**Background**

Warehouses keep goods on four-legged stands and need them taken to packing stations without forklifts. We want a warehouse lifting mobile robot: a low, battery-powered carrier that drives under a stand, lifts it and takes it away. It works indoors on concrete, among people, dust and scraps of wrapping.

**Goals**

- Carry 600 kg. The load's centre of gravity may lie 100 mm off the middle if it is no higher than 0.8 m above the floor, and 50 mm off up to 1.0 m.
- Travel at 2 m/s empty and 1.5 m/s loaded.
- Lift the stand's feet at least 25 mm clear of the floor, with a full stroke in under 4 s.
- Let the load keep its heading while the robot turns on the spot beneath it.
- Work 8 hours on a charge, and dock itself to charge.
- Find its way by code labels on the floor and under the stands.
- Stop for people ahead, and have an emergency stop at each end. Hands and scraps must be kept out of the raised lift.
- Let staff roll a dead, unloaded robot away without a jack, and change the battery without removing the load platform.

**Constraints**

- Stands: underside 285 mm above the floor, resting on two bearers 700 mm apart; 1.1 m clear between the legs both ways.
- Floors: up to 10 mm out of true under a wheel.
- Own mass: at most 170 kg, for the service lift tables.
- To be assessed to ISO 3691-4.
- 1,000 robots a year, as a middle-priced industrial product.
- We build industrial vehicles and assemble by hand. Our foundry sets at most 12 risers and 12 chills in a mould.

# The design

**Height, and what the load does to it**

The stand's underside is at 285 mm. I take 30 mm of air for driving in, so the robot is 255 mm high, and a 60 mm stroke then raises the feet by 30 mm. To turn between legs 1.1 m apart, a body of 940 × 650 mm with bowed ends and rounded corners sweeps a circle of 990 mm.

Loaded, the robot weighs about 748 kg: 600 kg of load and roughly 148 kg of its own. The worst case for tipping is a load centred 0.8 m high and 100 mm forward. The worst case for grip is a load 100 mm aft.

**Keeping grip under a load four times the robot's weight**

Two driven wheels at mid-length let it spin on the spot, and four casters carry the rest. The usual answer is to press the drive wheels down with springs. I hold every stop to 1.2 m/s², which asks 748 × 1.2 = 900 N at the tyres. At a friction of 0.6 that needs 1.5 kN on them, but the empty robot weighs only 1.45 kN, so such springs would lift it off its casters.

Instead, each drive wheel shares a cast rocker with a front caster. The chassis rests on the two rocker pivots, 170 mm ahead of the axle, and on the two rear casters. The pivots take 320/490 of a centred weight and pass 150/320 of that to the tyres, which makes 31 %. Grip now grows with the load. The rockers swing ±3°, enough for 13 mm under both drive wheels.

The price is that the body tips about the pivots, not the front casters. With the load 0.8 m high and 100 mm forward, the whole mass is centred 0.67 m up and 90 mm behind the pivots. It tips at 9.81 × 0.09 / (0.67 − 0.10) = 1.5 m/s², against the 1.2 I allow. With the load 1.0 m high and 50 mm forward, the limit is 1.7 m/s².

Each wheel has a 750 W servo of 2.39 N·m and a 14:1 right-angle reducer. At 95 % that gives 32 N·m continuously. A loaded stop asks 45 N·m a wheel, within the 95 N·m peak. At 3,000 rpm a 200 mm wheel would do 2.2 m/s, so 2 m/s is within reach. The casters have twin wheels, because one wide tread scrubs when it swivels.

**A lift that goes straight up**

A plain parallelogram with 160 mm cranks has the stroke, but carries the load 39 mm sideways as it rises. I fold the crank instead: an 80 mm crank and an 80 mm upper link meet at a knee at each of four corners, and the crank swings from 20° to 46°. The rise is 160 × (sin 46° − sin 20°) = 60 mm. A nearly level restraint rod on each side holds the carrier within 1 mm of plumb. The middle stays open for two cameras, one looking down at the floor codes and one up through the plate.

The stand meets the plate halfway up, but I rate the drive for full load at the bottom, where the lever is worst. There the plate rises 186 mm per radian of crank, so 6.2 kN asks 1,150 N·m. A 750 W servo, a 70:1 planetary and two spur stages of 66/24 and 100/20 make 962:1. With the motor held to 1.95 N·m, and at 75 %, that gives 1,400 N·m. At 9°/s a stroke takes 2.9 s.

The motor drives toothed sectors on the front cranks. Four couplers pull the rear cranks along, one at each face of a hanging arm, so the arm's pin isn't tilted. With the stand met halfway up, each carries at most 5.1 kN. The pins are hardened 42CrMo4 in dry, lined bushes. Hexagon shafts join left and right, and their shoulders place the cranks. The motors' brakes hold lift and plate without power.

**Turning the plate**

A bought slewing bearing sits on the ductile iron carrier. A 400 W servo drives it at 240:1, for 270 N·m and 75°/s. A 600 kg stand 1.2 m square has about 144 kg·m² of inertia, so the plate can match a spin within a second. The motor hangs from the carrier and nothing electrical turns, so there is no slip ring.

The plate could be 10 mm steel, but that weighs about 35 kg. I cast it in A356 instead, with a 6 mm skin and ribs that widen toward a solid hub. On bearers 700 mm apart I estimate 70 MPa and 2 mm of sag with the load centred, both to be tested. With it 100 mm toward one bearer, the stress there grows by 450/350 to 90 MPa. Whether the casting endures that for life has to be worked out, and its heat treatment named.

**Castings, skins and the foundry's limit**

A welded steel chassis would need about 14 kg for a 4 mm floor alone. A sand-cast A356 chassis weighs about 19 kg with every boss, rib and caster well, and its flat seats are all milled from above in one set-up. A die-casting tool of that size doesn't pay at this volume. With 12 risers and 12 chills I can't feed every boss directly. Most lightly loaded posts are therefore only 12 mm across and freeze with the walls, while flat ways on the floor lead metal from the risers to the heavier ones.

Frames and links are laser-cut steel. The shells, top covers and arch trims are moulded, and one mould of each serves both halves of the body.

**Guarding, stopping and wiring**

A sheet hood on the carrier closes the deck opening, and a cloth bellows joins it to a rim on the lift frames. A front scanner, two stop buttons and two bumpers feed a safety controller, which tells both drives to brake. From 2 m/s that takes 2² / 2.4 = 1.7 m, inside a field of 2.2 m. From 1.5 m/s it takes 0.9 m of 1.3 m. A carried stand's legs reach at least 80 mm ahead of the bumper, which leaves under 0.2 s for scanner, controller and drives to respond. Their times have to be added up, and the fields lengthened if they need more.

Looms run along the floor and on a rail above each side. One loop flexes with the lift, held by a clip at each end. The battery is 48 V and 24 Ah, or 1,150 Wh. At a mean of 140 W it lasts 8.2 hours.

**Putting it together and getting back in**

Rear casters, cameras and drives go into the chassis first, then the rockers on their pins. The lift is built on a bench, lowered in and screwed from above. Its motor, the battery and the skins follow, then the hood and the plate.

The top covers go in last. With the plate in line with the body, their screws lie outside its outline, and the covers slide out from under it. With the rear skin off, the battery draws out backward. With the front cover off, a screw on each rocker lifts the braked wheel by 13 mm, and the robot rolls on its casters.

**Check against the brief**

- 600 kg: met by calculation for tipping and lift torque; plate and grip to be tested.
- Speeds: met, 2 m/s and 1.5 m/s.
- Stand: met, 30 mm of air above and a 990 mm turning circle in 1.1 m.
- Feet clear by 25 mm: about 28 mm by estimate with the load centred; to be tested with it off centre. Stroke: met, 2.9 s.
- Load keeps its heading: the plate can follow at up to 75°/s by calculation; whether the tyres grip with the load 100 mm aft is to be tested.
- 8 hours: not shown. The mean draw is assumed, and 0.2 hours in hand leave nothing for ageing or a reserve. It is to be tested on real routes, and the battery enlarged if it falls short. Docking is by two contacts at the rear, also to be tested.
- Codes: one camera each way; reading to be tested.
- Floor: the rockers follow 13 mm, against 10 asked; grip and caster load on a bump are open.
- People ahead and stops: provided; stopping distances to be tested. Assessment to ISO 3691-4 is still to come.
- Hands out of the lift: not met, because fingers fit between the raised plate's overhang and the top covers. Pressure-sensitive strips there must stop the lift, sunk into the covers so that these still slide out; how they fit into the 6 mm between the covers' top and the battery and wheel arches, and where they lie under a turned plate, has to be worked out. Scraps: hood and bellows shield the linkage; whether film winds round the wheels and casters is to be tested.
- Dead robot and battery change: met with the plate in line with the body, not met with it turned. If the robot dies with the plate turned, the plate hides some of the covers' screws and has to come off first. The turn motor hangs out of reach and its brake opens only by current, so the skin needs a socket where a hand-held battery can open it. Where the socket sits and how its current is kept out of the drive have to be worked out, and pushing the plate into line through its gears has to be tested.
- Mass: met at about 148 kg.
- Foundry limit: not shown. The model marks only two riser bosses, on the chassis; risers and chills have to be laid out and counted for each mould. Price: not costed.

Some weak spots stay open. With the load 100 mm aft, a spin from rest asks an estimated 260 N·m, and the tyres give about 300 at a friction of 0.6, so a dusty floor may defeat it. If the tyres slip, the robot sets the stand down, turns beneath it and lifts it again, to be tested on dust. A bump under one wheel cuts the opposite tyre's share from 15 to about 9 % of the weight. With the load 100 mm aft and a chassis that doesn't twist, about 3 % is left, too little for a stop, and one rear caster rated for 300 kg bears about 380. How far the chassis gives has to be calculated, and a swinging rear axle added if that isn't enough. The scanner sees only ahead, so the robot may reverse only at a creep. Under a lifted stand even that could crush someone, as its legs reach at least 80 mm beyond the rear bumper, so there the robot turns beneath the stand and leaves forward. The safety controller must enforce this and can't: nothing tells it that the lift is up, and both its dual-channel inputs and all 24 pins of its plug are taken. How it gets a safe signal has to be worked out. The model below lacks this signal, the strips on the covers and the socket for the turn motor's brake, and all three must be in before its release. The first castings are X-rayed at the chilled caster bosses and at the roots of the plate's diagonal ribs.

design.py (build123d, millimetres) builds the pieces and their assembly, and ends with product, the parts list, where each made piece names the folder of its shop programs. Its other words: bodies: what moves as one, the first standing still; joins: how the copies of a body hold; joints: a tree, each at 0 in the pose drawn; stops: copies that meet at the end of a range; loops: pins that close a linkage; couples: gears, screws, belts and cables; rolls: how it runs on the floor; order: each copy with the way it comes from, and how far; show: about six seconds of the product at work; along: threaded on before the wire is fixed; slings: cloth or cord fast to two bodies; carries: the load of its use; yearly: how many are made in a year; spec: the ratings, loads, sizes and flows of such a product; turn: leaves its place by turning; drives: what moves each axis; tools: tool points with their payload; harnesses: wires and cables with their ends, holds and runs, cut to length; tolerances: datums, sizes and fits that matter, by piece. Part 1 of 4:

FILE: design.py
"""Warehouse lifting mobile robot of the 600 kg class: two drive wheels on rockers, four casters, a linkage lift and a turning plate.
+X is forward, +Y is left, and the origin lies on the floor between the drive wheels."""
import functools
import math

from build123d import *


# ---- Skin. A plan is (half length, half width, radius of the bowed end, corner radius).
BUMPER_PLAN = (470, 325, 700, 112)
SHELL_PLAN = (463, 322, 690, 108)
DECK_PLAN = (410, 291, 600, 84)
PLATE_PLAN = (410, 292, 500, 100)
UNDERSIDE, SKIRT_TOP, SILL, BAND_TOP, DECK, PLATE_LOW, PLATE_TOP, HEIGHT = 27, 75, 115, 200, 228, 233, 252, 255
LEAN, WALL, SEAM, DRAFT = 3.5, 3, 0.5, 1.5
NOTCH_X, NOTCH_LEAN, FASCIA_INSET = 371, 6, 2
ARCH_R, ARCH_MOUTH_R, TRIM_WALL, TRIM_BACK = 122, 112, 2.5, 267  # the trim runs on inward as the wheel's housing
BUMPER_START, BUMPER_Z = 250, (31, 69)
SILL_SCREWS = [(x, k * y) for x, y in ((439, 63), (415, 188)) for k in (1, -1)]
SIDE_POST, END_POST, COVER_WELL = (235, 302), (400, 146), 10.6  # sunk screws outside the plate's outline: the covers slide out from under it
TRIM_SCREW = (134, 312)
LIP, LIP_Y = (2, 4, 44), (92, 240)  # thick, deep, wide: they back the top edge of a fascia against a blow on its stop button
DECK_OPENING = (230, 201, 43)  # half length, half width, corner radius
CAMERA_HOLE, DISC_D, DISC_T, DISC_PCD, DISC_SCREWS = 110, 300, 5, 200, 8

# Fittings of the fascias: (x of the seat, y, z), each fascia seen as the front one.
SONARS = [(x, k * y, z) for x, y, z in ((445, 92, 176), (432, 160, 160)) for k in (1, -1)]
STOP_BUTTON, MAIN_SWITCH, DISPLAY, CHARGE_PORT = (406, -226, 157), (441, 115, 165), (439, -122, 160), (447.5, 0, 142)
DISPLAY_TURN, CONTACT_PITCH, CHARGE_BAY = -10, 50, (151, 132, 52)  # the bay: height of its middle, wide, high
PUSH_BUTTONS = [(431, 163, z) for z in (169, 139)]  # reset, and brake release
SCAN_SLOT, SCAN_Z = (250, 18), 143.5
LIGHT, LIGHT_SIZE = (275.5, 157), (14, 66)
LIGHT_BOSSES = [(376, 260, LIGHT[1] + k * 28) for k in (1, -1)]

# ---- Drive wheels and rockers
WHEEL_D, WHEEL_W, WHEEL_Y, HUB_D = 200, 46, 288, 176
AXLE = WHEEL_D / 2
RIM_BAND = (185, 40)  # across and wide: the tread is moulded round its edges
WEB_Y, WEB_T, WHEEL_PCD, CAP_PCD, CAP_TOP, CAP_BEAD = 290, 8, 50, 84, 317, 54
HANGER_Y, HANGER_T, HUB_PILOT, HUB_SCREWS, WHEEL_PILOT = 248, 12, 90, (22, 48), 32
# Each rocker carries a drive wheel and a front caster, and the chassis rests on it between them: the tyres bear 31 % of the loaded weight.
# The body tips about the pivots at 2.2 m/s2 with 600 kg centred 1 m high, and at 1.7 with it 50 mm forward; no stop asks more than 1.2.
ROCKER_X, ROCKER_SWING = 170, 3  # degrees each way, for 13 mm of floor under a drive wheel
PIVOT_LUG, PIVOT_LUG_SIZE, FORK_Y = (ROCKER_X, 277), (48, 30, 122), 303  # the lug: long, wide, its top
TOW_SCREW, TOW_GAP = (335, 288), 9.1  # its head and its boss stop the rocker; threaded to the head, it runs down 18 mm and lifts the braked wheel by 13

# ---- Chassis
RIM_PLAN, SKIRT_Y, FLOOR_T, RIB_T = (453, 308, 683, 95), 323, 7, 7
RIB_Z, PAD_Z, FRONT_WELL_Z, POST_BOSS_Z, SEAT_Z = 43, 45, 65, 77, 93
BEAM_Y, BEAM_Z = 152, (86, 72)  # two beams from end to end bring the load from the lift frames to the rear caster wells
CROSS_BEAM, BEAM_END = (148, 40, 61), (162, 68, 55)  # x, wide, top: it brings the load to the rockers' pivots, and lies flatter under the motors
WHEEL_NOTCH, FLOOR_HOLE, BUMPER_LEAD = (106, 236), 100, (RIM_PLAN[0], 0, 62)
REAR_CASTER, WELL_D, SEAT_SIZE, SEAT_T, SEAT_HOLES, CASTER_HOLES = (-320, 205), 132, 148, 12, 54, 34
FRONT_CASTER, CASTER_D, CASTER_TRAIL = (320, 200), 65, 22
CASTER_W, CASTER_TRACK = 20, 20.4  # twin wheels roll round each other as the caster swivels, where one wide tread would scrub
SEAT_TOP = SEAT_Z + SEAT_T

# ---- Lift: points are (x, z).
LINK, LINK_LOW, LINK_SWING, EYE_R, HUB_R = 80, 20, 26, 17, 29  # 60 mm of stroke
PIVOT_X, PIVOT_Z, RESTRAINT = 100, 110, 358
PIN_D, JOURNAL_D, SHAFT_AF, COUNTER_AF, BUSH_WALL, RUNNING_PLAY = 20, 25, 32, 27, 1.5, 0.05
SHAFT_BAR, COUNTER_BAR = 36, 30  # the seats are milled on the ends of larger hexagons, which leaves shoulders
PIN_SEAT, PIN_COLLAR, KNEE_R = 30, (35, 2), (24, 26)
KNEE_PRESS, COUPLER_PRESS = 0.095, 0.05  # a knee's seat stays shut to 215 N m at its loosest; 600 kg, 100 mm off centre, asks 175
COUPLER_ARM, COUPLER_ANGLE = (13, 48, 21), 229  # it hangs nearly square to the couplers, one on each side, so that its pin isn't tilted
POST_CHEEK, POST_NOSE, POST_SCREWS = (61, 40, 30), 19, [(-31, 10), (-31, -10)]  # long, high, thick: with the frame it forks the restraint rod
PIN_FLANGE, KEEPER_R, KEEPER_DEPTH, SLIP = (35, 3), 14, 14, 0.03  # pins in forks slide in, and one screw through the flange keeps each
PLATE_20, PLATE_15, PLATE_10, LINK_GAP = 20, 15, 10, 2
FRAME_Y = 135
LAYER = (PLATE_20 + PLATE_15) / 2 + LINK_GAP
RESTRAINT_Y, UPPER_Y, LOWER_Y = (FRAME_Y + k * LAYER for k in (1, -1, -2))
COUPLER_Y = {way: LOWER_Y + way * ((PLATE_20 + PLATE_10) / 2 + LINK_GAP + collar) for way, collar in ((1, 0), (-1, PIN_COLLAR[1]))}  # outer and inner
LUG_IN, LUG_OUT, LUG_SLOTS = 94, (174, 137), ((UPPER_Y, RESTRAINT_Y), (UPPER_Y,))  # the carrier's forks, front and rear
CLIP_PLAY, CLIP_T, PIN_TIP = 0.5, 1.2, 4.5
POST_SLOT = LINK_GAP + PLATE_15 + CLIP_PLAY
SECTOR_GEARS, MOTOR_GEARS, TURN_GEARS = (2.5, 100, 20), (2, 66, 24), (2.5, 120, 20)  # module, wheel, pinion
COUNTER_ANGLE, LIFT_MOTOR_ANGLE, TURN_ANGLE, BACKLASH = 10, 25, 201, 0.15
SECTOR_TEETH, LUG_R, SET_SCREW_ANGLES = 12, 18, (270, 90)  # the set screws: front and rear
STOP_ARM, STOP_ANGLE = (HUB_R - 5, PIVOT_X, 10.5), 127  # the arms of the front and rear cranks meet 1 degree past the upper limit
GEAR_Y, CHEEK_FACE, CHEEK_T, CHEEK_ROWS = -50, -15, 18, (-24, 50)
FRAME_SCREWS, FRAME_DOWELS, FRAME_TOP = (-200, -152, 184, 203), (-176, 90), 100
CHEEK_SCREWS, CHEEK_DOWELS, FOOT_Z = (272, 387), (305, 355), PAD_Z + 20

# ---- Turning plate
CARRIER_TOP, CARRIER_T, CARRIER_HOLE = 203, 12, 164
RING_H, RING_STEP, RING_BORE, RING_SPLIT, INNER_PCD, OUTER_PCD, RING_SCREWS = 25, 5, 180, 240, 204, 270, 12
ZERO_SENSOR = (-155, 60)  # the zero target circles inside the deck's opening

# ---- Guard of the lift: a hood on the carrier shuts the deck's opening, and a bellows joins it to a rim on the lift frames
BELLOWS_GAP, PLEAT, PLEATS, CUFF = 3, 12, 5, 1  # clear of the deck, depth of the folds, their number, thickness of the end frames
BELLOWS_RIM, BELLOWS_RIM_Z, BELLOWS_RIM_T, BELLOWS_EAR = (232, 208, 45), 210, 3, (241, FRAME_Y)
HOOD_PILLARS, SPOT_D = [(112, RESTRAINT_Y), (-202, 94)], 20

LOOM_POST, LOOM_D, CLIP_REACH = (-201, 8), 12, 14  # screwed clips hold both ends of the loom that flexes with the lift

# ---- Servo motors (flange, pilot, shaft, shaft length, bolt circle, screw, length) and their reducers
MOTOR_80, MOTOR_60 = (80, 70, 19, 35, 90, 5, 145), (60, 50, 14, 30, 70, 4, 128)
WHEEL_REDUCER, TURN_REDUCER, LIFT_REDUCER = (78, 48), (52, 74), 95  # where the motor's face lies from the mounting face
LIFT_FACE, TURN_FACE = (70, 90, 6), (40, 70, 5)  # pilot, bolt circle, screw
OUTPUT_SHOULDER, LIFT_OUTPUT, TURN_OUTPUT = 7, (22, 45, 8), (16, 37, 5)  # diameter, end, tapped centre
KEYS = {14: (5, 2.3, 22), 16: (5, 2.3, 25), 19: (6, 2.8, 25), 22: (6, 2.8, 32)}  # DIN 6885 by shaft: width, depth in the hub, length
TURN_PAD_Z = 188

# ---- Electrics
# The battery lies on two slides above the chassis's rim. With the rear covers off and two screws out, it is drawn back from under the lowered plate
BATTERY, BATTERY_SIZE, SLIDE_Y, SLIDE_Z, SLIDE_END = (-320, 0), (170, 240, 145), 92, POST_BOSS_Z, -376
BATTERY_LUGS, BATTERY_LUG = (99, -93), (24, 3, 9)  # front and rear; wide, thick, beyond the screw. The front ones are forked for DIN 923 M6 shoulder screws
DRIVE, DRIVE_SIZE, DRIVE_HOLES = (-153, 205), (150, 66, 50), (81, 22)
CONTACTOR, CONTACTOR_HOLES = (-184, -262), 28
SAFETY, SAFETY_SIZE, SAFETY_HOLES = (-184, -300), (76, 22.5, 100), [(32, 19), (-32, 19)]
RAIL_POSTS, RAIL_Y, RAIL_T, RAIL_TIES = [(ROCKER_X + 16, PIVOT_LUG[1]), (-133, 249)], 232, 3, {"fore": 118, "middle": 0, "aft": -118}
PILLARS = {"Long pillar": 120, "Medium pillar": 80, "Short pillar": 50, "Sill pillar": 35, "Hood pillar": 25}
ROUTER, ROUTER_SIZE, ROUTER_HOLES = (350, -76), (90, 46, 32), 29
SCANNER_X, SCANNER_POSTS = 420, [(410, 42), (410, -42)]
BRIDGE_Z, BRIDGE_X, BRIDGE_FEET = 128, 56, [(68, 0), (-68, 0)]
LIMIT_R, LIMIT_ANGLES, LIMIT_Y, LIMIT_FEET = 113, (-24.5, 43.5), 56, [(182, 32), (208, 32)]  # the sector's edges reach the sensors' axes at the ends of the stroke
SHEET, STANDOFF, CLINCH_HOLE, BOARD_T = 2, 12, 4.2, 1.6
POWER_BOARD, POWER_SIZE = (-293, -226), (150, 100)
CONTROLLER, CONTROLLER_SIZE = (298, -214), (104, 124)
TRAY_POSTS = [(237, -185), (262, -294), (391, -237), (368, -134)]
TRAY_Z, RAIL_Z = POST_BOSS_Z + PILLARS["Short pillar"], PIVOT_LUG_SIZE[2] + PILLARS["Medium pillar"]


def polar(radius, angle, about=(0, 0)):
    return about[0] + radius * math.cos(math.radians(angle)), about[1] + radius * math.sin(math.radians(angle))


def bolt_circle(d, count, start=0, about=(0, 0)):
    return [polar(d / 2, start + 360 * k / count, about) for k in range(count)]


def corners(x, y, about=(0, 0)):
    return [(about[0] + i * x, about[1] + k * y) for i in (1, -1) for k in (1, -1)]


def mirrored(points):
    return [(x, k * y) for x, y in points for k in (1, -1)]


def centres(gears):
    return gears[0] * (gears[1] + gears[2]) / 2


def slope(angle):
    return math.tan(math.radians(angle))


PIVOTS = [(k * PIVOT_X, PIVOT_Z) for k in (1, -1)]
KNEES = [polar(LINK, LINK_LOW, p) for p in PIVOTS]
ARM_EYES = [polar(COUPLER_ARM[1], LINK_LOW + COUPLER_ANGLE, p) for p in PIVOTS]
LUGS = [polar(LINK, 180 - LINK_LOW, p) for p in KNEES]
RESTRAINT_ANGLE = 176  # nearly level at half stroke, so that the plate rises within 1 mm of plumb
POST = polar(RESTRAINT, RESTRAINT_ANGLE, LUGS[0])
COUNTER = polar(centres(SECTOR_GEARS), COUNTER_ANGLE, PIVOTS[0])
LIFT_MOTOR = polar(centres(MOTOR_GEARS), LIFT_MOTOR_ANGLE, COUNTER)
TURN_PINION = polar(centres(TURN_GEARS), TURN_ANGLE)
HOOD_POSTS, HOOD_Z = mirrored(HOOD_PILLARS), DECK - SHEET
HOOD_SEAT = HOOD_Z - PILLARS["Hood pillar"]
LIMITS = [polar(LIMIT_R, a, PIVOTS[0]) for a in LIMIT_ANGLES]
CASTERS = mirrored([FRONT_CASTER, REAR_CASTER])
UP, DOWN = (Align.CENTER, Align.CENTER, Align.MIN), (Align.CENTER, Align.CENTER, Align.MAX)


# ======== Skin ========

def plan_arcs(size, inset=0):
    """The tip of a plan, the point where its bow meets the corner, and the point where the corner meets the side."""
    length, width, bow, corner = (v - inset for v in size)
    angle = math.degrees(math.asin((width - corner) / (bow - corner)))
    return (length, 0), polar(bow, angle, (length - bow, 0)), (polar(bow - corner, angle, (length - bow, 0))[0], width)


def plan(size, inset=0, z=0):
    (length, _), (bx, by), (sx, sy) = plan_arcs(size, inset)
    with BuildSketch(Plane.XY.offset(z)) as outline:
        with BuildLine():
            for k in (1, -1):
                RadiusArc((k * sx, -k * sy), (k * bx, -k * by), inset - size[3])
                ThreePointArc((k * bx, -k * by), (k * length, 0), (k * bx, k * by))
                RadiusArc((k * bx, k * by), (k * sx, k * sy), inset - size[3])
                Line((k * sx, k * sy), (-k * sx, k * sy))
        make_face()
    return outline.sketch


@functools.cache
def skin(inset, low=SKIRT_TOP, high=DECK):
    """The leaning side of the body, so far under its surface."""
    with BuildPart() as body:
        extrude(plan(SHELL_PLAN, inset + (low - SKIRT_TOP) * slope(LEAN), low), high - low, taper=LEAN)
    return body.part


@functools.cache
def arch(radius):
    """A wheel arch through the whole width; its legs flare for draft."""
    x, z = polar(radius, 3, (0, AXLE))
    with BuildPart() as tunnel:
        with BuildSketch(Plane.XZ):
            with BuildLine():
                ThreePointArc((x, z), (0, AXLE + radius), (-x, z))
                Polyline((-x, z), (-x - z * slope(3), 0), (x + z * slope(3), 0), (x, z))
            make_face()
        extrude(amount=400, both=True)
    return tunnel.part


@functools.cache
def notch(gap=0, low=SILL, high=HEIGHT):
    """Where the fascia drops into the shell."""
    with BuildPart() as room:
        with BuildSketch(Plane.XZ):
            Polygon(*[(NOTCH_X + gap + (BAND_TOP - z) * slope(NOTCH_LEAN), z) for z in (high, low)], (550, low), (550, high), align=None)
        extrude(amount=400, both=True)
    return room.part


def make_shell():
    x, y = SIDE_POST
    with BuildPart() as tabs:
        with BuildSketch(Plane.XY.offset(BAND_TOP)):
            with Locations((x, y + 20), (x, -y - 20)):
                RectangleRounded(36, 60, 5)
        extrude(amount=-WALL, taper=DRAFT)
        with BuildSketch(Plane.XY.offset(BAND_TOP - WALL).rotated((180, 0, 0))):
            with Locations(*corners(12, y + 22, (x, 0))):
                Rectangle(2, 50)
        extrude(amount=14, taper=1)
        with BuildSketch(Plane.XY.offset(SILL)):
            with Locations(*[(sx + 15, sy) for sx, sy in SILL_SCREWS]):
                RectangleRounded(48, 22, 4)
        extrude(amount=-WALL, taper=DRAFT)
        add(skin(WALL / 2), mode=Mode.INTERSECT)
    with BuildPart() as shell:
        add(skin(0, high=BAND_TOP))
        add(skin(WALL, high=BAND_TOP - WALL), mode=Mode.SUBTRACT)
        add(skin(3 * WALL), mode=Mode.SUBTRACT)
        add(notch(), mode=Mode.SUBTRACT)
        add(arch(ARCH_R), mode=Mode.SUBTRACT)
        split(bisect_by=Plane.YZ)
        add(tabs.part)
        with Locations((x, y, BAND_TOP), (x, -y, BAND_TOP), *[(*p, SILL) for p in SILL_SCREWS]):
            Hole(3, WALL)
    return shell.part


@functools.cache
def shoulder(inset):
    """The rounded shoulder and flat deck of the whole body, so far under the surface."""
    rim = [v - (BAND_TOP - SKIRT_TOP) * slope(LEAN) - inset for v in SHELL_PLAN]
    deck = [v - inset * 0.15 for v in DECK_PLAN]
    turns = [polar(1, a) for a in range(10, 81, 14)]
    (c0, s0), (c1, s1) = turns[0], turns[-1]
    with BuildPart() as body:
        loft([plan([a + (b - a) * (c0 - c) / (c0 - c1) for a, b in zip(rim, deck)], z=BAND_TOP + (DECK - inset - BAND_TOP) * (s - s0) / (s1 - s0)) for c, s in turns])
    return body.part


COVER_POSTS = mirrored([SIDE_POST, END_POST])


def cover_wells():
    with BuildPart() as wells:
        with Locations(*[(*p, BAND_TOP) for p in COVER_POSTS]):
            Cylinder(3, WALL, align=UP)
            with Locations((0, 0, WALL)):
                Cone(COVER_WELL / 2, COVER_WELL / 2 + 0.6, 30, align=UP)
    return wells.part


def make_top_cover():
    low, behind = BAND_TOP - LIP[1], (BAND_TOP - SKIRT_TOP) * slope(LEAN) + FASCIA_INSET + WALL + SEAM
    with BuildPart() as lips:
        extrude(facing_down(DECK) * plan(SHELL_PLAN, behind - (DECK - low) * slope(1)), DECK - low, taper=1)
        extrude(plan(SHELL_PLAN, behind + LIP[0], low), DECK - low, taper=1, mode=Mode.SUBTRACT)
        with BuildSketch(facing_down(DECK)):
            with Locations(*[(400, k * y) for y in LIP_Y for k in (1, -1)]):
                Rectangle(160, LIP[2])
        extrude(amount=DECK - low, taper=1, mode=Mode.INTERSECT)
    with BuildPart() as cups:
        with Locations(*[(*p, BAND_TOP - 1) for p in COVER_POSTS]):
            Cone(COVER_WELL / 2 + 2, COVER_WELL / 2 + 2.6, 30, align=UP)
    with BuildPart() as cover:
        add(shoulder(0))
        add(shoulder(WALL) - lips.part - cups.part, mode=Mode.SUBTRACT)
        add(lips.part.split(Plane.XY.offset(BAND_TOP), keep=Keep.BOTTOM))
        split(bisect_by=Plane.YZ.offset(SEAM))
        add(arch(ARCH_R), mode=Mode.SUBTRACT)
        extrude(deck_opening(0, BAND_TOP), 40, mode=Mode.SUBTRACT)
        add(cover_wells(), mode=Mode.SUBTRACT)
    return cover.part


def make_arch_trim():
    with BuildPart() as hollow:
        add(arch(ARCH_R - SEAM - TRIM_WALL))
        add(skin(TRIM_WALL), mode=Mode.INTERSECT)
    with BuildPart() as trim:
        with BuildSketch(Plane.YZ):
            Polygon((TRIM_BACK - 3, POST_BOSS_Z), (340, POST_BOSS_Z), (340, DECK), (TRIM_BACK, DECK), align=None)
        extrude(amount=150, both=True)
        add(arch(ARCH_R - SEAM), mode=Mode.INTERSECT)
        add(skin(0), mode=Mode.INTERSECT)
        with BuildSketch(Plane.XY.offset(POST_BOSS_Z)):
            with Locations((0, TRIM_SCREW[1])):
                RectangleRounded(2 * TRIM_SCREW[0] + 16, 12, 3)
        extrude(amount=WALL, taper=DRAFT)
        add(hollow.part, mode=Mode.SUBTRACT)
        add(arch(ARCH_MOUTH_R), mode=Mode.SUBTRACT)
        with Locations(*[(k * TRIM_SCREW[0], TRIM_SCREW[1], POST_BOSS_Z + WALL) for k in (1, -1)]):
            Hole(3, WALL)
    return trim.part


def socket_along_x(x, y, z, width, height, radius=None, draft=3):
    """A round or oblong plug that starts at x and widens toward the outside."""
    reach = 60
    grow = reach * slope(draft)
    with BuildPart() as plug:
        with BuildSketch(Plane((x + reach, y, z), x_dir=(0, -1, 0), z_dir=(-1, 0, 0))):
            if radius:
                RectangleRounded(width + 2 * grow, height + 2 * grow, radius + grow)
            else:
                Circle(width / 2 + grow)
        extrude(amount=reach, taper=draft)
    return plug.part


def light_window(side, grow=0):
    return socket_along_x(380, side * LIGHT[0], LIGHT[1], LIGHT_SIZE[0] + 2 * grow, LIGHT_SIZE[1] + 2 * grow, 3 + grow, 1)


DISPLAY_SEAT = Plane(DISPLAY, x_dir=(*polar(1, 90 + DISPLAY_TURN), 0), z_dir=(*polar(1, DISPLAY_TURN), 0))


@functools.cache
def fascia_features(front):
    """The pods that stand behind a fascia's wall, and the recesses and openings that are sunk into it from outside."""
    rounds = [(STOP_BUTTON, 40, 22.3)] + ([(p, 25, 18.3) for p in SONARS] if front else [(MAIN_SWITCH, 30, 22.3), *[(p, 21, 16.3) for p in PUSH_BUTTONS]])
    pods = [socket_along_x(x - WALL, y, z, d + 2 * WALL, 0) for (x, y, z), d, _ in rounds]
    openings = [socket_along_x(*p, d, 0) for p, d, _ in rounds] + [socket_along_x(x - WALL, y, z, hole, 0, draft=1) for (x, y, z), _, hole in rounds]
    if front:
        openings += [socket_along_x(435, 0, SCAN_Z, *SCAN_SLOT, 8), light_window(1), light_window(-1)]
    else:
        (x, y, z), (middle, width, height) = CHARGE_PORT, CHARGE_BAY
        pods += [socket_along_x(x - WALL, y, middle, width + 2 * WALL, height + 2 * WALL, 6 + WALL)]
        openings += [socket_along_x(x, y, middle, width, height, 6)] + [socket_along_x(x - WALL, k * CONTACT_PITCH / 2, z, 6.4, 0, draft=1) for k in (1, -1)]
        x, y, z = DISPLAY
        pods += [socket_along_x(x - 20, y, z, 91 + 2 * WALL, 59 + 2 * WALL, 3 + WALL).split(DISPLAY_SEAT.offset(-WALL))]
        openings += [socket_along_x(x - 20, y, z, 91, 59, 3).split(DISPLAY_SEAT), socket_along_x(x - 20, y, z, 77, 47, 2)]
    return pods, openings


def fascia(front):
    pods, openings = fascia_features(front)
    bosses = [Plane((x, k * y, z), z_dir=(1, 0, 0)) for x, y, z in LIGHT_BOSSES for k in (1, -1)]
    with BuildPart() as behind:
        add(pods)
        with BuildSketch(*[Plane((x + 20, y, SILL + (WALL + 0.2) / 2), x_dir=(0, 1, 0), z_dir=(-1, 0, 0)) for x, y in SILL_SCREWS]):
            Rectangle(20, WALL + 0.2)
        extrude(amount=28, taper=0.6)
        with BuildSketch(Plane.XY.offset(SILL)):
            with Locations(*[(x - 6, y) for x, y in SILL_SCREWS]):
                SlotCenterToCenter(13, 5.6)
        extrude(amount=WALL, mode=Mode.SUBTRACT)
        if front:
            with Locations(*bosses):
                Cone(2.9, 3.4, 35, align=UP)
        add(skin(FASCIA_INSET + WALL / 2), mode=Mode.INTERSECT)
    with BuildPart() as panel:
        add(skin(FASCIA_INSET, SILL, BAND_TOP - SEAM))
        add(skin(FASCIA_INSET + WALL), mode=Mode.SUBTRACT)
        add(notch(SEAM), mode=Mode.INTERSECT)
        add(behind.part)
        for opening in openings:
            add(opening, mode=Mode.SUBTRACT)
        if front:
            with Locations(*bosses):
                Cone(1.2, 1, 18, align=UP, mode=Mode.SUBTRACT)
    return panel.part


def make_front_fascia():
    return fascia(True)


def make_rear_fascia():
    return fascia(False)


def make_left_lens():
    with BuildPart() as lens:
        add(light_window(1, -0.05))
        add(skin(FASCIA_INSET - 0.5), mode=Mode.INTERSECT)
        add(skin(FASCIA_INSET + WALL), mode=Mode.SUBTRACT)
        split(bisect_by=Plane.XY.offset(LIGHT[1] + LIGHT_SIZE[1] / 2 - SEAM), keep=Keep.BOTTOM)  # room for the gate's vestige
    return lens.part


def make_right_lens():
    with BuildPart() as lens:
        add(make_left_lens())
        mirror(about=Plane.XZ, mode=Mode.REPLACE)
    return lens.part


def make_bumper():
    """Bought safety edge, bent to the end of the chassis."""
    low, high = BUMPER_Z
    with BuildPart() as edge:
        extrude(plan(BUMPER_PLAN, z=low), high - low)
        fillet(edge.edges().filter_by(Axis.Z, reverse=True), 12)
        extrude(plan(RIM_PLAN, z=UNDERSIDE), SKIRT_TOP - UNDERSIDE, taper=DRAFT, mode=Mode.SUBTRACT)
        split(bisect_by=Plane.YZ.offset(BUMPER_START))
    return edge.part


def make_mat():
    with BuildPart() as mat:
        extrude(plan(PLATE_PLAN, 1), HEIGHT - PLATE_TOP)
        Hole(DISC_D / 2 + 1)
    return mat.part


def make_centre_disc():
    with BuildPart() as disc:
        Cylinder(DISC_D / 2, DISC_T, align=UP)
        Hole(CAMERA_HOLE / 2)
        with Locations(*[(*p, DISC_T) for p in bolt_circle(DISC_PCD, DISC_SCREWS)]):
            CounterSinkHole(2.75, 5.6, counter_sink_angle=90)
    return disc.part


def turned(profile):
    """A solid of revolution about Z from (radius, z) corners."""
    with BuildPart() as piece:
        with BuildSketch(Plane.XZ):
            with BuildLine():
                Polyline(*profile, close=True)
            make_face()
        revolve(axis=Axis.Z)
    return piece.part


def make_tyre():
    with BuildPart() as tyre:
        Cylinder(WHEEL_D / 2, WHEEL_W)
        fillet(tyre.edges().filter_by(GeomType.CIRCLE), 5)
        Hole(HUB_D / 2)
        Cylinder(RIM_BAND[0] / 2, RIM_BAND[1], mode=Mode.SUBTRACT)
    return tyre.part


CAP_H, CAP_RIM = CAP_TOP - WEB_Y - WEB_T, WHEEL_Y + WHEEL_W / 2 + SEAM - WEB_Y - WEB_T


@functools.cache
def cap_dome(inset):
    radius = HUB_D / 2 - inset
    with BuildPart() as dome:
        with BuildSketch(Plane.XZ):
            with BuildLine():
                Polyline((52, CAP_H - inset), (0, CAP_H - inset), (0, CAP_RIM), (radius, CAP_RIM), (radius - 0.08, CAP_RIM + 3 - inset))
                TangentArc((52, CAP_H - inset), (radius - 0.08, CAP_RIM + 3 - inset), tangent=(1, 0))
            make_face()
        revolve(axis=Axis.Z)
    return dome.part


def cap_wells():
    with BuildPart() as wells:
        with Locations(*bolt_circle(CAP_PCD, 6)):
            Cylinder(2.25, 2, align=UP)
            with Locations((0, 0, 2)):
                Cone(4.2, 4.7, CAP_H, align=UP)
    return wells.part


def make_hub_cap():
    with BuildPart() as cap:
        add(cap_dome(0))
        add(cap_dome(2), mode=Mode.SUBTRACT)
        with Locations(*bolt_circle(CAP_PCD, 6)):
            Cone(5.8, 6.3, CAP_H - 1.5, align=UP)
        add(turned([(CAP_BEAD - 2, CAP_H - 0.5), (CAP_BEAD - 0.6, CAP_H + 0.8), (CAP_BEAD + 0.6, CAP_H + 0.8), (CAP_BEAD + 2, CAP_H - 0.5)]))
        add(cap_wells(), mode=Mode.SUBTRACT)
    return cap.part


# ======== Chassis and running gear ========

SEAT_BOLTS = [p for c in CASTERS[2:] for p in corners(SEAT_HOLES, SEAT_HOLES, c)]
RISER_BOLTS = mirrored([SEAT_BOLTS[3]])  # risers stand on these two bosses, and feed the rear end through them
SILL_BOLTS = [(k * x, k * y) for k in (1, -1) for x, y in SILL_SCREWS]
SILL_POSTS = SILL_BOLTS[4:6]  # behind the battery the sill stands on pillars, which unscrew
FRAME_BOLTS = mirrored([(x, FRAME_Y) for x in FRAME_SCREWS])
BRACKET_BOLTS = [(x, y) for y in CHEEK_ROWS for x in CHEEK_SCREWS]
DOWELS = mirrored([(x, FRAME_Y) for x in FRAME_DOWELS]) + [(x, CHEEK_ROWS[0]) for x in CHEEK_DOWELS]
DOWEL_SEAT, TOW_THREAD, LUG_STOCK = 14, 20, 2.5
LUG_ROOTS = {-1: BEAM_END[2] + 2, 1: 70}  # how far down the inner and the outer cheek are milled
DRIVE_BOLTS = [p for c in mirrored([DRIVE]) for p in corners(*DRIVE_HOLES, c)]
BATTERY_BOLTS = mirrored([(BATTERY[0] + x, SLIDE_Y) for x in BATTERY_LUGS])
CONTACTOR_BOLTS = bolt_circle(2 * CONTACTOR_HOLES, 2, 0, CONTACTOR)
SAFETY_BOLTS = [(SAFETY[0] + x, SAFETY[1] + y) for x, y in SAFETY_HOLES]
ROUTER_BOLTS = bolt_circle(2 * ROUTER_HOLES, 2, 90, ROUTER)
UNIT_BOLTS = DRIVE_BOLTS + CONTACTOR_BOLTS + SAFETY_BOLTS + ROUTER_BOLTS + BRIDGE_FEET + LIMIT_FEET
POST_D, SEAT_BOSS_D, TOW_BOSS_D = 12, 20, 18  # lightly loaded posts are slim, so that they freeze with the walls round them
# Machined bosses: places, height, diameter, thread, its depth.
BOSSES = [
    ([p for p in SILL_BOLTS if p not in SILL_POSTS], SILL - WALL, POST_D, 5, 11.5),
    ([p for p in SEAT_BOLTS if p not in RISER_BOLTS], SEAT_Z, SEAT_BOSS_D, 8, 16),
    (RISER_BOLTS, SEAT_Z, 24, 8, 16),
    (SCANNER_POSTS, SEAT_Z, 14, 5, 11.5),
    (corners(*SIDE_POST) + TRAY_POSTS + SILL_POSTS, POST_BOSS_Z, POST_D, 5, 11.5),
    (corners(*TRIM_SCREW), POST_BOSS_Z, POST_D, 5, 11.5),
    (corners(*END_POST), BAND_TOP - PILLARS["Long pillar"], POST_D, 5, 11.5),
    (mirrored(RAIL_POSTS[1:]), RAIL_Z - PILLARS["Long pillar"], POST_D, 5, 11.5),
    (mirrored([TOW_SCREW]), SEAT_Z - TOW_GAP, TOW_BOSS_D, 8, TOW_THREAD),
    (FRAME_BOLTS + BRACKET_BOLTS, PAD_Z, 20, 8, PAD_Z - UNDERSIDE),
    (UNIT_BOLTS, PAD_Z, POST_D, 5, 11.5),
    (DOWELS, PAD_Z, 20, 0, 0),
    (BATTERY_BOLTS, SLIDE_Z, POST_D, 6, 15),
]
# Webs join bosses to the nearest wall, and leave no thin sand between them: boss, heading, width, top of the wall
WEB_REACH, THIN_WEB = 17, 8
RIM_POSTS = [(SILL_SCREWS[0], 5, POST_D), (SILL_SCREWS[2], 16, POST_D), (SIDE_POST, 14, THIN_WEB), (TRIM_SCREW, 90, POST_D)]
LEFT_WEBS = [((k * x, y), 90 + k * (heading - 90), width) for (x, y), heading, width in RIM_POSTS for k in (1, -1)] + [(SEAT_BOLTS[2], 140, SEAT_BOSS_D), (TOW_SCREW, 77, TOW_BOSS_D)]
BOSS_WEBS = ([((x, k * y), k * heading, width, SKIRT_TOP) for (x, y), heading, width in LEFT_WEBS for k in (1, -1)]
             + [(TRAY_POSTS[1], -90, POST_D, SKIRT_TOP), (TRAY_POSTS[2], -20, THIN_WEB, SKIRT_TOP), (TRAY_POSTS[2], 152, 10, FRONT_WELL_Z), (TRAY_POSTS[3], -126, POST_D, FRONT_WELL_Z)])
CROSS_RIBS, ARCH_RIB, SLIDE_T = (-220, 225), -113, 6
BEARER_W = 40  # two flat bearers under the lift motor's bracket keep its pinion square to the gear
# Flat ways on the floor lead the melt from the risers to the bosses and bearers: from, to, width
WAY_W, RIM_WAY_Y, FRAME_WAY, BRACKET_PAD = 18, 296, (FRAME_Y + 4, 26), (sum(CHEEK_ROWS) / 2, 92)  # the last two: y, width
LEFT_WAYS = ([((FRAME_DOWELS[1], FRAME_WAY[0]), (CHEEK_SCREWS[0], FRAME_WAY[0]), FRAME_WAY[1]), ((BEAM_END[0], RIM_WAY_Y), (TRAY_POSTS[1][0], RIM_WAY_Y), WAY_W)]
             + [((CHEEK_SCREWS[1], CHEEK_ROWS[1]), SILL_SCREWS[0], WAY_W), (END_POST, SILL_SCREWS[2], WAY_W)] + [(RISER_BOLTS[0], (-x, y), WAY_W) for x, y in SILL_SCREWS[::2]])
FEED_WAYS = [((x0, k * y0), (x1, k * y1), width) for (x0, y0), (x1, y1), width in LEFT_WAYS for k in (1, -1)] + [(*[(x, BRACKET_PAD[0]) for x in CHEEK_SCREWS], BRACKET_PAD[1])]
RIBS = ([((-255, y), (255, y)) for y in (229, -229)] + [((x, -319), (x, 319)) for x in CROSS_RIBS] + [((ARCH_RIB, a), (ARCH_RIB, b)) for a, b in ((BEAM_Y, 319), (-319, -BEAM_Y))]
        + [((x, -BEAM_Y), (x, BEAM_Y)) for x in (BATTERY[0], FRAME_SCREWS[1])] + [((-443, y), (CROSS_RIBS[0], y)) for y in (SLIDE_Y, -SLIDE_Y)]
        + [((CROSS_BEAM[0], y), (450, y)) for y in CHEEK_ROWS])


def drafted(d, low, high):
    """A cast boss that is d across at its top."""
    return Solid.make_cone(d / 2 + (high - low) * slope(DRAFT), d / 2, high - low, Plane.XY.offset(low))


CAST_R = 3


@functools.cache
def footed(half, high):
    """Half the section of a cast rib or boss, with its draft and the fillet at its foot."""
    root = half + (high - CAST_R) * slope(DRAFT)
    with BuildSketch(Plane.XZ) as section:
        with BuildLine():
            Polyline((root + CAST_R, -0.1), (0, -0.1), (0, high), (half, high), (root, CAST_R))
            TangentArc((root, CAST_R), (root + CAST_R, -0.1), tangent=(slope(DRAFT), -1))
        make_face()
    return section.sketch


@functools.cache
def boss(d, high):
    with BuildPart() as part:
        revolve(footed(d / 2, high), Axis.Z)
    return part.part


def rib(length, high, thick=RIB_T):
    """Lies along Y."""
    with BuildPart() as part:
        extrude(footed(thick / 2 - 0.25, high), length / 2, both=True)
        mirror(about=Plane.YZ)
    return part.part


@functools.cache
def chassis_casting(stock=0):
    floor = UNDERSIDE + FLOOR_T
    with BuildPart() as hollow:
        extrude(facing_down(SKIRT_TOP) * plan(RIM_PLAN, RIB_T), SKIRT_TOP - floor, taper=DRAFT)
        with BuildSketch(facing_down(SKIRT_TOP)):
            RectangleRounded(2 * (BUMPER_START - 1 - RIB_T), 2 * (SKIRT_Y - RIB_T), 6)
        extrude(amount=SKIRT_TOP - floor, taper=DRAFT)
        fillet(hollow.edges().group_by(Axis.Z)[0], CAST_R)
    with BuildPart() as inside:
        add([Location(((x0 + x1) / 2, (y0 + y1) / 2, floor), 90 * (y0 == y1)) * rib(x1 - x0 + y1 - y0, RIB_Z - floor) for (x0, y0), (x1, y1) in RIBS])
        for y in (BEAM_Y, -BEAM_Y):
            add(Location((0, y, floor), 90) * rib(-2 * (REAR_CASTER[0] + SEAT_HOLES), BEAM_Z[0] - floor))
            add([Location((k * (REAR_CASTER[0] - SEAT_HOLES - 36), y, floor), 90) * rib(88, BEAM_Z[1] - floor) for k in (1, -1)])
        add([Pos(x, 0, floor) * rib(2 * BEAM_Y, RIB_Z - floor, BEARER_W) for x in CHEEK_SCREWS])
        add([Location(((x0 + x1) / 2, (y0 + y1) / 2, floor), math.degrees(math.atan2(x0 - x1, y1 - y0))) * rib(math.hypot(x1 - x0, y1 - y0), RIB_Z - floor, width)
             for (x0, y0), (x1, y1), width in FEED_WAYS])
        add(Pos(CROSS_BEAM[0], 0, floor) * rib(2 * BEAM_Y, CROSS_BEAM[2] - floor, CROSS_BEAM[1]))
        add([Pos(*p, floor) * rib(SKIRT_Y - BEAM_Y + 2, BEAM_END[2] - floor, BEAM_END[1]) for p in mirrored([(BEAM_END[0], (SKIRT_Y + BEAM_Y) / 2)])])
        add([Location(((x + SLIDE_END) / 2, y, floor), 90) * rib(x - SLIDE_END, SLIDE_Z + stock - floor, SLIDE_T - 2 * stock * slope(DRAFT)) for x, y in BATTERY_BOLTS[:2]])
        add([Pos(*p, floor) * rib(SKIRT_Y - TRIM_BACK, SKIRT_TOP - 1 - floor) for p in corners(WHEEL_NOTCH[0] + 6, (SKIRT_Y + TRIM_BACK) / 2 - 2)])  # the wheel housings go on down to the floor
        wells = [(CASTERS[2:], SEAT_Z, WELL_D + 15)]
        add([Pos(*p, floor) * boss(WELL_D + 15, FRONT_WELL_Z - floor) for p in CASTERS[:2]])
        add([Pos(*p, floor) * boss(d - 2 * stock * slope(DRAFT), z + stock - floor) for places, z, d, *_ in wells + BOSSES for p in places])
        with BuildSketch(Plane.XY.offset(floor)):
            with Locations(*mirrored([PIVOT_LUG])):
                RectangleRounded(PIVOT_LUG_SIZE[0] + 3, PIVOT_LUG_SIZE[1] + 2 * LUG_STOCK + 3, 4)
        extrude(amount=PIVOT_LUG_SIZE[2] + stock - floor, taper=1)
        with Locations(*mirrored([(x, (FRAME_Y + BEAM_Y) / 2) for x in FRAME_SCREWS + FRAME_DOWELS])):
            add(drafted(18, floor, RIB_Z - 0.5))
        add([Location((*polar(WEB_REACH / 2, heading, p), floor), heading + 90) * rib(WEB_REACH, top - 1 - floor, width) for p, heading, width, top in BOSS_WEBS])
        with BuildSketch():
            add(plan(RIM_PLAN, 1.5))
            Rectangle(2 * BUMPER_START - 8, 2 * SKIRT_Y - 6)
        extrude(amount=BAND_TOP, mode=Mode.INTERSECT)
    with BuildPart() as casting:
        extrude(plan(RIM_PLAN, z=UNDERSIDE), SKIRT_TOP - UNDERSIDE, taper=DRAFT)
        with BuildSketch(Plane.XY.offset(UNDERSIDE)):
            RectangleRounded(2 * BUMPER_START - 2, 2 * SKIRT_Y, 4)
        extrude(amount=SKIRT_TOP - UNDERSIDE, taper=DRAFT)
        add(hollow.part, mode=Mode.SUBTRACT)
        add(inside.part)
        with Locations(*[(*c, UNDERSIDE) for c in CASTERS]):
            Cone(WELL_D / 2, WELL_D / 2 + 80 * slope(DRAFT), 80, align=UP, mode=Mode.SUBTRACT)
        with Locations((0, 0, UNDERSIDE)):
            Cone(FLOOR_HOLE / 2, FLOOR_HOLE / 2 + 0.5, FLOOR_T, align=UP, mode=Mode.SUBTRACT)
        with BuildSketch(facing_down(SKIRT_TOP)):
            with Locations(*mirrored([(0, WHEEL_NOTCH[1] + 59)])):
                RectangleRounded(2 * WHEEL_NOTCH[0] + 2, 120, 10)
        extrude(amount=SKIRT_TOP - UNDERSIDE, taper=DRAFT, mode=Mode.SUBTRACT)
        with BuildSketch(facing_down(SKIRT_TOP)):  # notches for the bumpers' leads
            with GridLocations(2 * RIM_PLAN[0] - RIB_T, 0, 2, 1):
                Rectangle(2 * RIB_T, 8)
        extrude(amount=SKIRT_TOP - BUMPER_LEAD[2] + 4, taper=DRAFT, mode=Mode.SUBTRACT)
    return casting.part


def make_chassis():
    with BuildPart() as chassis:
        add(chassis_casting())
        for places, z, _, thread, depth in BOSSES:
            if thread:
                with Locations(*[(*p, z) for p in places]):
                    Cylinder(thread / 2, depth, align=DOWN, mode=Mode.SUBTRACT)
        with Locations(*[(*p, PAD_Z) for p in DOWELS]):
            Hole(4, DOWEL_SEAT)
        with Locations(*[(*p, root) for k, root in LUG_ROOTS.items() for p in mirrored([(PIVOT_LUG[0], PIVOT_LUG[1] + k * (PIVOT_LUG_SIZE[1] / 2 + LUG_STOCK))])]):
            Box(PIVOT_LUG_SIZE[0] + 4, 2 * LUG_STOCK, PIVOT_LUG_SIZE[2], align=UP, mode=Mode.SUBTRACT)
        with Locations(Location((ROCKER_X, 0, AXLE), (90, 0, 0))):
            Hole(PIN_D / 2 + BUSH_WALL, FORK_Y)
        with Locations(*[(*p, PIVOT_LUG_SIZE[2]) for p in mirrored(RAIL_POSTS[:1])]):
            Hole(2.5, 11.5)
        with Locations(*[(*p, UNDERSIDE) for p in mirrored([TOW_SCREW])]):
            Cylinder(4.5, SEAT_Z - TOW_GAP - TOW_THREAD - UNDERSIDE, align=UP, mode=Mode.SUBTRACT)
    return chassis.part


SEAT_TAPS = (60, 36)  # for the power tray


def make_caster_seat():
    with BuildPart() as seat:
        with BuildSketch():
            RectangleRounded(SEAT_SIZE, SEAT_SIZE, SEAT_SIZE / 2 - SEAT_HOLES)
        extrude(amount=SEAT_T)
        for places, d in ((corners(SEAT_HOLES, SEAT_HOLES), 9), (corners(CASTER_HOLES, CASTER_HOLES), 8), (corners(*SEAT_TAPS), 5)):
            with Locations(*places):
                Hole(d / 2)
    return seat.part


# The rocker lies about its wheel's axle, with Z out of the robot. Its upper and lower halves are alike, so one casting serves both sides.
ROCKER_BACK, REDUCER_SEAT, PAD_HALF, ARM_T, SLOT_END = -2.5, 64, AXLE - SEAT_Z, 27, ROCKER_X + 37
ROCKER_WEB = [(-61, 22), (-36, 60), (36, 60), (100, 38), (192, 38), (255, 14)]
ROCKER_ARM = [(175, 23), (227, 23), (274, 16), (366, 11.5)]
ROCKER_FORK = [(ROCKER_X - 21.5, 10), (ROCKER_X - 10, 25), (SLOT_END + 18, 25)]
LUG_MIDDLE, FORK_OUT, CASTER_OUT, TOW_OUT = (y - HANGER_Y for y in (PIVOT_LUG[1], FORK_Y, FRONT_CASTER[1], TOW_SCREW[1]))
FORK_GAP, PAD_SIZE, PAD_EDGE, TOW_EAR, TOW_HOLE = PIVOT_LUG_SIZE[1] + 2 * BUSH_WALL + 0.4, 92, -1, 28, 10
PAD_BACK = FRONT_CASTER[0] - PAD_SIZE / 2
PAD_RIB, PAD_RIB_R = (20, 30, 70), 6  # wide as cast, high, long: along the pad's rear edge, it takes the caster's moment into the arm


def rocker_casting(stock=0):
    back = Plane.XY.offset(ROCKER_BACK)
    with BuildPart() as casting:
        for half, radius, out in ((ROCKER_WEB, 14, HANGER_T), (ROCKER_ARM, 4, ARM_T), (ROCKER_FORK, 10, FORK_OUT + stock)):
            with BuildSketch(back) as outline:
                Polygon(*[(x, -y) for x, y in half], *reversed(half), align=None)
                fillet(outline.vertices(), radius)
            extrude(amount=out - ROCKER_BACK, taper=DRAFT)
        with BuildSketch(back):
            with Locations((TOW_SCREW[0], 0)):
                Rectangle(TOW_EAR, 2 * PAD_HALF + 7)
        extrude(amount=TOW_OUT + 11 - ROCKER_BACK, taper=DRAFT)
        with BuildSketch(facing_down(ROCKER_BACK)):
            with Locations((FRONT_CASTER[0], 0)):
                RectangleRounded(PAD_SIZE, 2 * PAD_HALF + 8.6, 4)
        extrude(amount=ROCKER_BACK - CASTER_OUT + PAD_SIZE / 2 - 1, taper=DRAFT)
        with BuildSketch(facing_down(ROCKER_BACK)):
            with Locations((PAD_BACK, 0)):
                Rectangle(*PAD_RIB[:2])
        extrude(amount=PAD_RIB[2], taper=DRAFT)
        fillet(casting.edges().sort_by_distance((PAD_BACK - PAD_RIB[0] / 2, 0, ROCKER_BACK))[0], PAD_RIB_R)
        if stock:
            with Locations(back):
                Cone(HUB_PILOT / 2 - stock - 0.5, HUB_PILOT / 2 - stock, HANGER_T - ROCKER_BACK, align=UP, mode=Mode.SUBTRACT)
    return casting.part

def make_rocker():
    with BuildPart() as rocker:
        add(rocker_casting())
        Box(2 * REDUCER_SEAT, 2 * REDUCER_SEAT, 5, align=DOWN, mode=Mode.SUBTRACT)
        with BuildSketch(Plane.XZ.offset(PAD_HALF), Plane.XZ.offset(-PAD_HALF - 20)):  # seats of the caster and of the tow screw's head
            with Locations((PAD_BACK, PAD_EDGE)):
                RectangleRounded(PAD_SIZE + 40, 120, 10, align=(Align.MIN, Align.MAX))
            with Locations((TOW_SCREW[0], ARM_T - 1 + 20)):
                RectangleRounded(TOW_EAR + 20, 40, 10)
        extrude(amount=20, mode=Mode.SUBTRACT)
        with BuildSketch(Plane.XZ):
            with Locations((SLOT_END - 45, LUG_MIDDLE)):
                RectangleRounded(90, FORK_GAP, 10)
        extrude(amount=30, both=True, mode=Mode.SUBTRACT)
        for places, d in (([(0, 0)], HUB_PILOT), (corners(*HUB_SCREWS), 6), ([(ROCKER_X, 0)], PIN_D)):
            with Locations(*places):
                Hole(d / 2)
        with Locations((ROCKER_X + KEEPER_R, 0, FORK_OUT)):
            Hole(2, KEEPER_DEPTH)
        for places, d in ((corners(CASTER_HOLES, CASTER_HOLES, (FRONT_CASTER[0], CASTER_OUT)), 8), ([(TOW_SCREW[0], TOW_OUT)], TOW_HOLE)):
            with Locations(*[Location((x, 0, z), (90, 0, 0)) for x, z in places]):
                Hole(d / 2, PAD_HALF)
    return rocker.part


def make_cable_rail():
    """Carries the looms past the wheel's housing."""
    (fore, out), (aft, _) = RAIL_POSTS
    with BuildPart() as rail:
        with BuildSketch() as outline:
            Polygon((aft - 10, RAIL_Y), (fore - 30, RAIL_Y), (fore + 16, out - 2), (fore - 1, out + 15), (fore - 38, RAIL_Y + 26), (aft - 10, RAIL_Y + 26), align=None)
            fillet(outline.vertices(), 8)
        extrude(amount=RAIL_T)
        with Locations(*RAIL_POSTS, *[(x, RAIL_Y + 8) for x in RAIL_TIES.values()]):
            Hole(3)
    return rail.part


WEB_IN, WEB_OUT, WEB_R, RIM_R, WEB_HOLES = WEB_Y - WHEEL_Y, WEB_Y + WEB_T - WHEEL_Y, 52, 84, (134, 20)


def hub_profile(stock=0):
    """Half the section of the wheel hub; the casting parts in the middle of the web."""
    side, mid, rim, bore = WHEEL_W / 2 + stock, WEB_IN + WEB_T / 2, RIM_BAND[0] / 2 + stock if stock else HUB_D / 2, WHEEL_PILOT / 2 - stock
    inner = [(bore, WEB_IN - stock), (WEB_R - stock, WEB_IN - stock), (WEB_R + 1, WEB_IN + 1), (RIM_R - 4, WEB_IN + 1), (RIM_R - 1, WEB_IN - 2), (RIM_R, -side), (rim, -side)]
    outer = [(rim, side), (RIM_R, side), (RIM_R - 1, WEB_OUT + 2), (RIM_R - 4, WEB_OUT - 1), (WEB_R + 1, WEB_OUT - 1), (WEB_R - stock, WEB_OUT + stock), (bore, WEB_OUT + stock)]
    band = [(r, -RIM_BAND[1] / 2) for r in (rim, RIM_BAND[0] / 2)]
    return inner + [(rim + 1, mid)] + outer + [(bore - 0.5, mid)] if stock else inner + band + [(r, -z) for r, z in reversed(band)] + outer


def make_wheel_hub():
    with BuildPart() as hub:
        add(turned(hub_profile()))
        for places, d in ((bolt_circle(WHEEL_PCD, 8), 6.6), (bolt_circle(CAP_PCD, 6), 4), (bolt_circle(WEB_HOLES[0], 6, 30), WEB_HOLES[1])):
            with Locations(*places):
                Hole(d / 2)
    return hub.part


# ======== Lift ========

def tooth_flank(module, teeth, side, angle):
    """Points of one involute flank from root to tip, for the tooth at that angle."""
    pitch = module * teeth / 2
    base, root, tip = pitch * math.cos(math.radians(20)), pitch - 1.25 * module, pitch + module
    roll = lambda r: math.degrees(math.sqrt((r / base) ** 2 - 1) - math.acos(base / r)) if r > base else 0
    half = 90 / teeth - math.degrees(BACKLASH / 2 / pitch) + roll(pitch)
    start = max(base, root)
    return [polar(r, angle + side * (half - roll(r))) for r in sorted({root, start, (start + tip) / 2, tip})]


def gear_outline(module, teeth, only=None):
    """A spur gear with a tooth on +X, or the sector that has only the teeth of those numbers."""
    with BuildSketch() as gear:
        edges, roots = [], []
        for k in only or range(teeth):
            rising, falling = (tooth_flank(module, teeth, side, 360 * k / teeth) for side in (-1, 1))
            for flank in (rising, falling):
                edges.append(Edge.make_three_point_arc(*flank[-3:]))
                if len(flank) > 3:
                    edges.append(Edge.make_line(*flank[:2]))
            edges.append(Edge.make_line(rising[-1], falling[-1]))
            roots += [rising[0], falling[0]]
        roots += [(0, 0), (0, 0)] if only else []
        edges += [Edge.make_line(a, b) for a, b in zip(roots[1::2], roots[2::2] + roots[:1])]
        make_face(edges)
    return gear.sketch


def hexagon(across_flats):
    with BuildSketch() as section:
        RegularPolygon(across_flats / 2, 6, major_radius=False)
    return section.sketch


def lever(near_r, length, far_r, angle=0):
    """Two eyes and the tangents between them."""
    turn = math.degrees(math.acos((near_r - far_r) / length))
    far = polar(length, angle)
    with BuildSketch() as arm:
        with BuildLine():
            ThreePointArc(*[polar(near_r, angle + a) for a in (turn, 180, -turn)])
            ThreePointArc(*[polar(far_r, angle + a, far) for a in (turn, 0, -turn)])
            for a in (turn, -turn):
                Line(polar(near_r, angle + a), polar(far_r, angle + a, far))
        make_face()
    return arm.sketch


HEX_PLAY, SET_SCREW, GEAR_HUB = 0.06, 6, 43


def radial(radius, angle, z=0):
    """The place of a set screw, with Z pointing away from the shaft."""
    return Location(Plane((*polar(radius, angle), z), x_dir=(0, 0, 1), z_dir=(*polar(1, angle), 0)))


CRANK_SEATS = [(LINK, 0), (COUPLER_ARM[1], COUPLER_ANGLE)]  # radius and angle of the knee's pin and the couplers' pin


def with_coupler_arm(shape):
    with BuildSketch() as outline:
        add([shape, lever(*COUPLER_ARM, COUPLER_ANGLE)])
        fillet([outline.vertices().sort_by_distance((*polar(HUB_R, COUPLER_ANGLE + turn), 0))[0] for turn in (38, -38)], 8)
    return outline.sketch


def crank(outline, screw_angle):
    with BuildPart() as link:
        extrude(outline, PLATE_20 / 2, both=True)
        extrude(hexagon(SHAFT_AF), PLATE_20, both=True, mode=Mode.SUBTRACT)
        with Locations(*[polar(*seat) for seat in CRANK_SEATS]):
            Hole(PIN_SEAT / 2)
        with Locations(radial(HUB_R, screw_angle)):
            Hole(SET_SCREW / 2, HUB_R)
    return link.part


def make_lower_link():
    with BuildSketch() as outline:
        add([lever(HUB_R, LINK, KNEE_R[1]), lever(*STOP_ARM, STOP_ANGLE - 180)])
        fillet(outline.vertices().sort_by_distance((LINK / 2, -HUB_R, 0))[0], 8)
    return crank(with_coupler_arm(outline.sketch), SET_SCREW_ANGLES[1])


def sector_outline(rim):
    with BuildSketch() as outline:
        add([lever(HUB_R, LINK, KNEE_R[0]), lever(*STOP_ARM, STOP_ANGLE), rim])
        with Locations(polar(90, -27)):
            Circle(14, mode=Mode.SUBTRACT)
    return with_coupler_arm(outline.sketch)


def make_sector_link():
    return crank(sector_outline(gear_outline(*SECTOR_GEARS[:2], range(-SECTOR_TEETH, 0))), SET_SCREW_ANGLES[0])


def bar(length, width, thick, bow=0):
    """A link with a bush seat at each end, straight or bowed."""
    with BuildPart() as link:
        with BuildSketch() as outline:
            if bow:
                SlotArc(Edge.make_three_point_arc((0, 0), (length / 2, bow), (length, 0)), width)
            else:
                SlotCenterPoint((length / 2, 0), (length, 0), width)
            with Locations((0, 0), (length, 0)):
                Circle(EYE_R)
            fillet([v for v in outline.vertices() if abs(v.Y) > 5], 15)
        extrude(amount=thick / 2, both=True)
        with Locations((0, 0), (length, 0)):
            Hole(PIN_D / 2 + BUSH_WALL)
    return link.part


def make_upper_link():
    return bar(LINK, 24, PLATE_15)


def make_coupler():
    return bar(2 * PIVOT_X, 16, PLATE_10)


def make_restraint_rod():
    return bar(RESTRAINT, 24, PLATE_15, 5)


def make_post_cheek():
    """Lies about its pin, with Z away from the frame."""
    with BuildPart() as cheek:
        with Locations((POST_NOSE, 0)):
            Box(*POST_CHEEK, align=(Align.MAX, Align.CENTER, Align.MIN))
        Box(2 * POST_NOSE, POST_CHEEK[1], POST_SLOT, align=UP, mode=Mode.SUBTRACT)
        for places, d in (([(0, 0)], PIN_D), (POST_SCREWS, 11), ([(-KEEPER_R, 0)], 4)):
            with Locations(*places):
                Hole(d / 2)
    return cheek.part


CABLE_WINDOW = [(-218, FOOT_Z), (-134, FOOT_Z), (-134, 124), (-246, 164), (-218, 112)]
STRUT, CLIP_THREAD, EAR_THREAD = Edge.make_line(*CABLE_WINDOW[2:4]), 34, 11.5
CLIP_SEAT = Plane(STRUT @ 0.3, x_dir=STRUT % 0, z_dir=Vector(0, 0, 1).cross(STRUT % 0))


def frame_outline(stock=0):
    low, top, rest = PAD_Z - stock, FRAME_TOP, LUGS[0][1] - LUG_R - 1  # the lugs land on the rests, 1 mm past the lower limit
    back, chin = POST[0] + POST_NOSE - POST_CHEEK[0], POST[1] - POST_CHEEK[1] / 2
    with BuildSketch() as outline:
        towers = [(x + dx, z) for x, _ in PIVOTS for dx, z in ((34, top), (12, rest), (-12, rest), (-34, top))]
        Polygon((-236, low), (240, low), (240, FOOT_Z), (COUNTER[0] + 22, 119), (COUNTER[0] + 22, COUNTER[1] + 22), (COUNTER[0] - 18, COUNTER[1] + 22), (220, top), *towers[:-2],
                (-128, rest), (-228, BELLOWS_RIM_Z), (back, BELLOWS_RIM_Z), (back, chin), (-276, chin), (-236, 108), align=None)
        fillet([v for v in outline.vertices() if v.Y > PAD_Z], 11)
        with Locations((BELLOWS_EAR[0], BELLOWS_RIM_Z)):  # a finger carries the front of the bellows' rim
            RectangleRounded(14, 60, 2, align=(Align.CENTER, Align.MAX))
        beam = [(CROSS_BEAM[0] + k * (CROSS_BEAM[1] / 2 + 6), z) for k, z in ((-1, 0), (1, 0), (1, CROSS_BEAM[2] + 5), (-1, CROSS_BEAM[2] + 5))]
        for window in (CABLE_WINDOW, [(-66, 60), (66, 60), (66, 84), (-66, 84)], beam):
            with BuildSketch(mode=Mode.SUBTRACT) as opening:
                Polygon(*window, align=None)
                fillet(opening.vertices(), 11)
    return outline.sketch


FRAME_BORES = [(p, JOURNAL_D + 2 * BUSH_WALL) for p in PIVOTS] + [(COUNTER, PIN_D + 2 * BUSH_WALL), (POST, PIN_D)]
CHEEK_TAPS = [(POST[0] + x, POST[1] + z) for x, z in POST_SCREWS]
DRIVER_HOLE, DOWEL_DEPTH, DOWEL_FLOAT, CLAMP_HOLE, FRAME_CLAMPS = 10, 12, 1, 6.6, [(-100, 76), (88, 76), (225, 84)]


def dowel_seats(first, second):
    """The second dowel of a pair only sets the direction."""
    with BuildPart() as seats:
        with BuildSketch():
            with Locations((first, 0)):
                Circle(4)
            with Locations((second, 0)):
                SlotCenterToCenter(DOWEL_FLOAT, 8)
        extrude(amount=DOWEL_DEPTH)
    return seats.part


def make_lift_frame():
    with BuildPart() as frame:
        extrude(frame_outline(), PLATE_20 / 2, both=True)
        for place, d in FRAME_BORES + [(p, CLAMP_HOLE) for p in FRAME_CLAMPS] + [(p, 10) for p in CHEEK_TAPS]:
            with Locations(place):
                Hole(d / 2)
        with Locations(*[Location((x, PAD_Z, 0), (90, 0, 0)) for x in FRAME_SCREWS]):
            Hole(4.5, FRAME_TOP - PAD_Z)
        with Locations(*[Location((x, DECK, 0), (90, 0, 0)) for x in FRAME_SCREWS[:2]]):  # a driver reaches the rear screws through the strut
            Hole(DRIVER_HOLE / 2, DECK - FRAME_TOP)
        with Locations(CLIP_SEAT):
            Hole(2.5, CLIP_THREAD)
        with Locations(*[Location((k * BELLOWS_EAR[0], BELLOWS_RIM_Z, 0), (90, 0, 0)) for k in (1, -1)]):
            Hole(2.5, EAR_THREAD)
        add(Location((0, PAD_Z, 0), (-90, 0, 0)) * dowel_seats(*FRAME_DOWELS), mode=Mode.SUBTRACT)
    return frame.part


SHAFT_END, SHAFT_SHOULDER = FRAME_Y + PLATE_20 / 2, FRAME_Y - PLATE_20 / 2 - LINK_GAP
PINION_FACE, GEAR_FACE, GEAR_HOLES = 22, 20, (84, 22)
# Cranks and gears are shut in between a shoulder and a frame: by a spacer, or by their own hubs.
CRANK_SHOULDERS, GEAR_SHOULDERS = 2 * [LOWER_Y - PLATE_20 / 2], [-GEAR_Y - GEAR_FACE / 2, LOWER_Y - PINION_FACE / 2]
PINION_HUB, LIFT_GEAR_HUB, SPACER = SHAFT_SHOULDER - LOWER_Y - PINION_FACE / 2, LOWER_Y + GEAR_Y - (PINION_FACE + GEAR_FACE) / 2, (38, 42, 18)


def hex_shaft(bar, seat, journal, shoulders):
    with BuildPart() as shaft:
        Cylinder((journal - RUNNING_PLAY) / 2, 2 * SHAFT_END)
        chamfer(shaft.edges().filter_by(GeomType.CIRCLE), 1)
        extrude(hexagon(seat - HEX_PLAY), SHAFT_SHOULDER, both=True)
        extrude(Pos(0, 0, shoulders[0]) * hexagon(bar), -sum(shoulders))
    return shaft.part


def make_cross_shaft():
    return hex_shaft(SHAFT_BAR, SHAFT_AF, JOURNAL_D, CRANK_SHOULDERS)


def make_countershaft():
    return hex_shaft(COUNTER_BAR, COUNTER_AF, PIN_D, GEAR_SHOULDERS)


def make_crank_spacer():
    return sleeve(*SPACER)
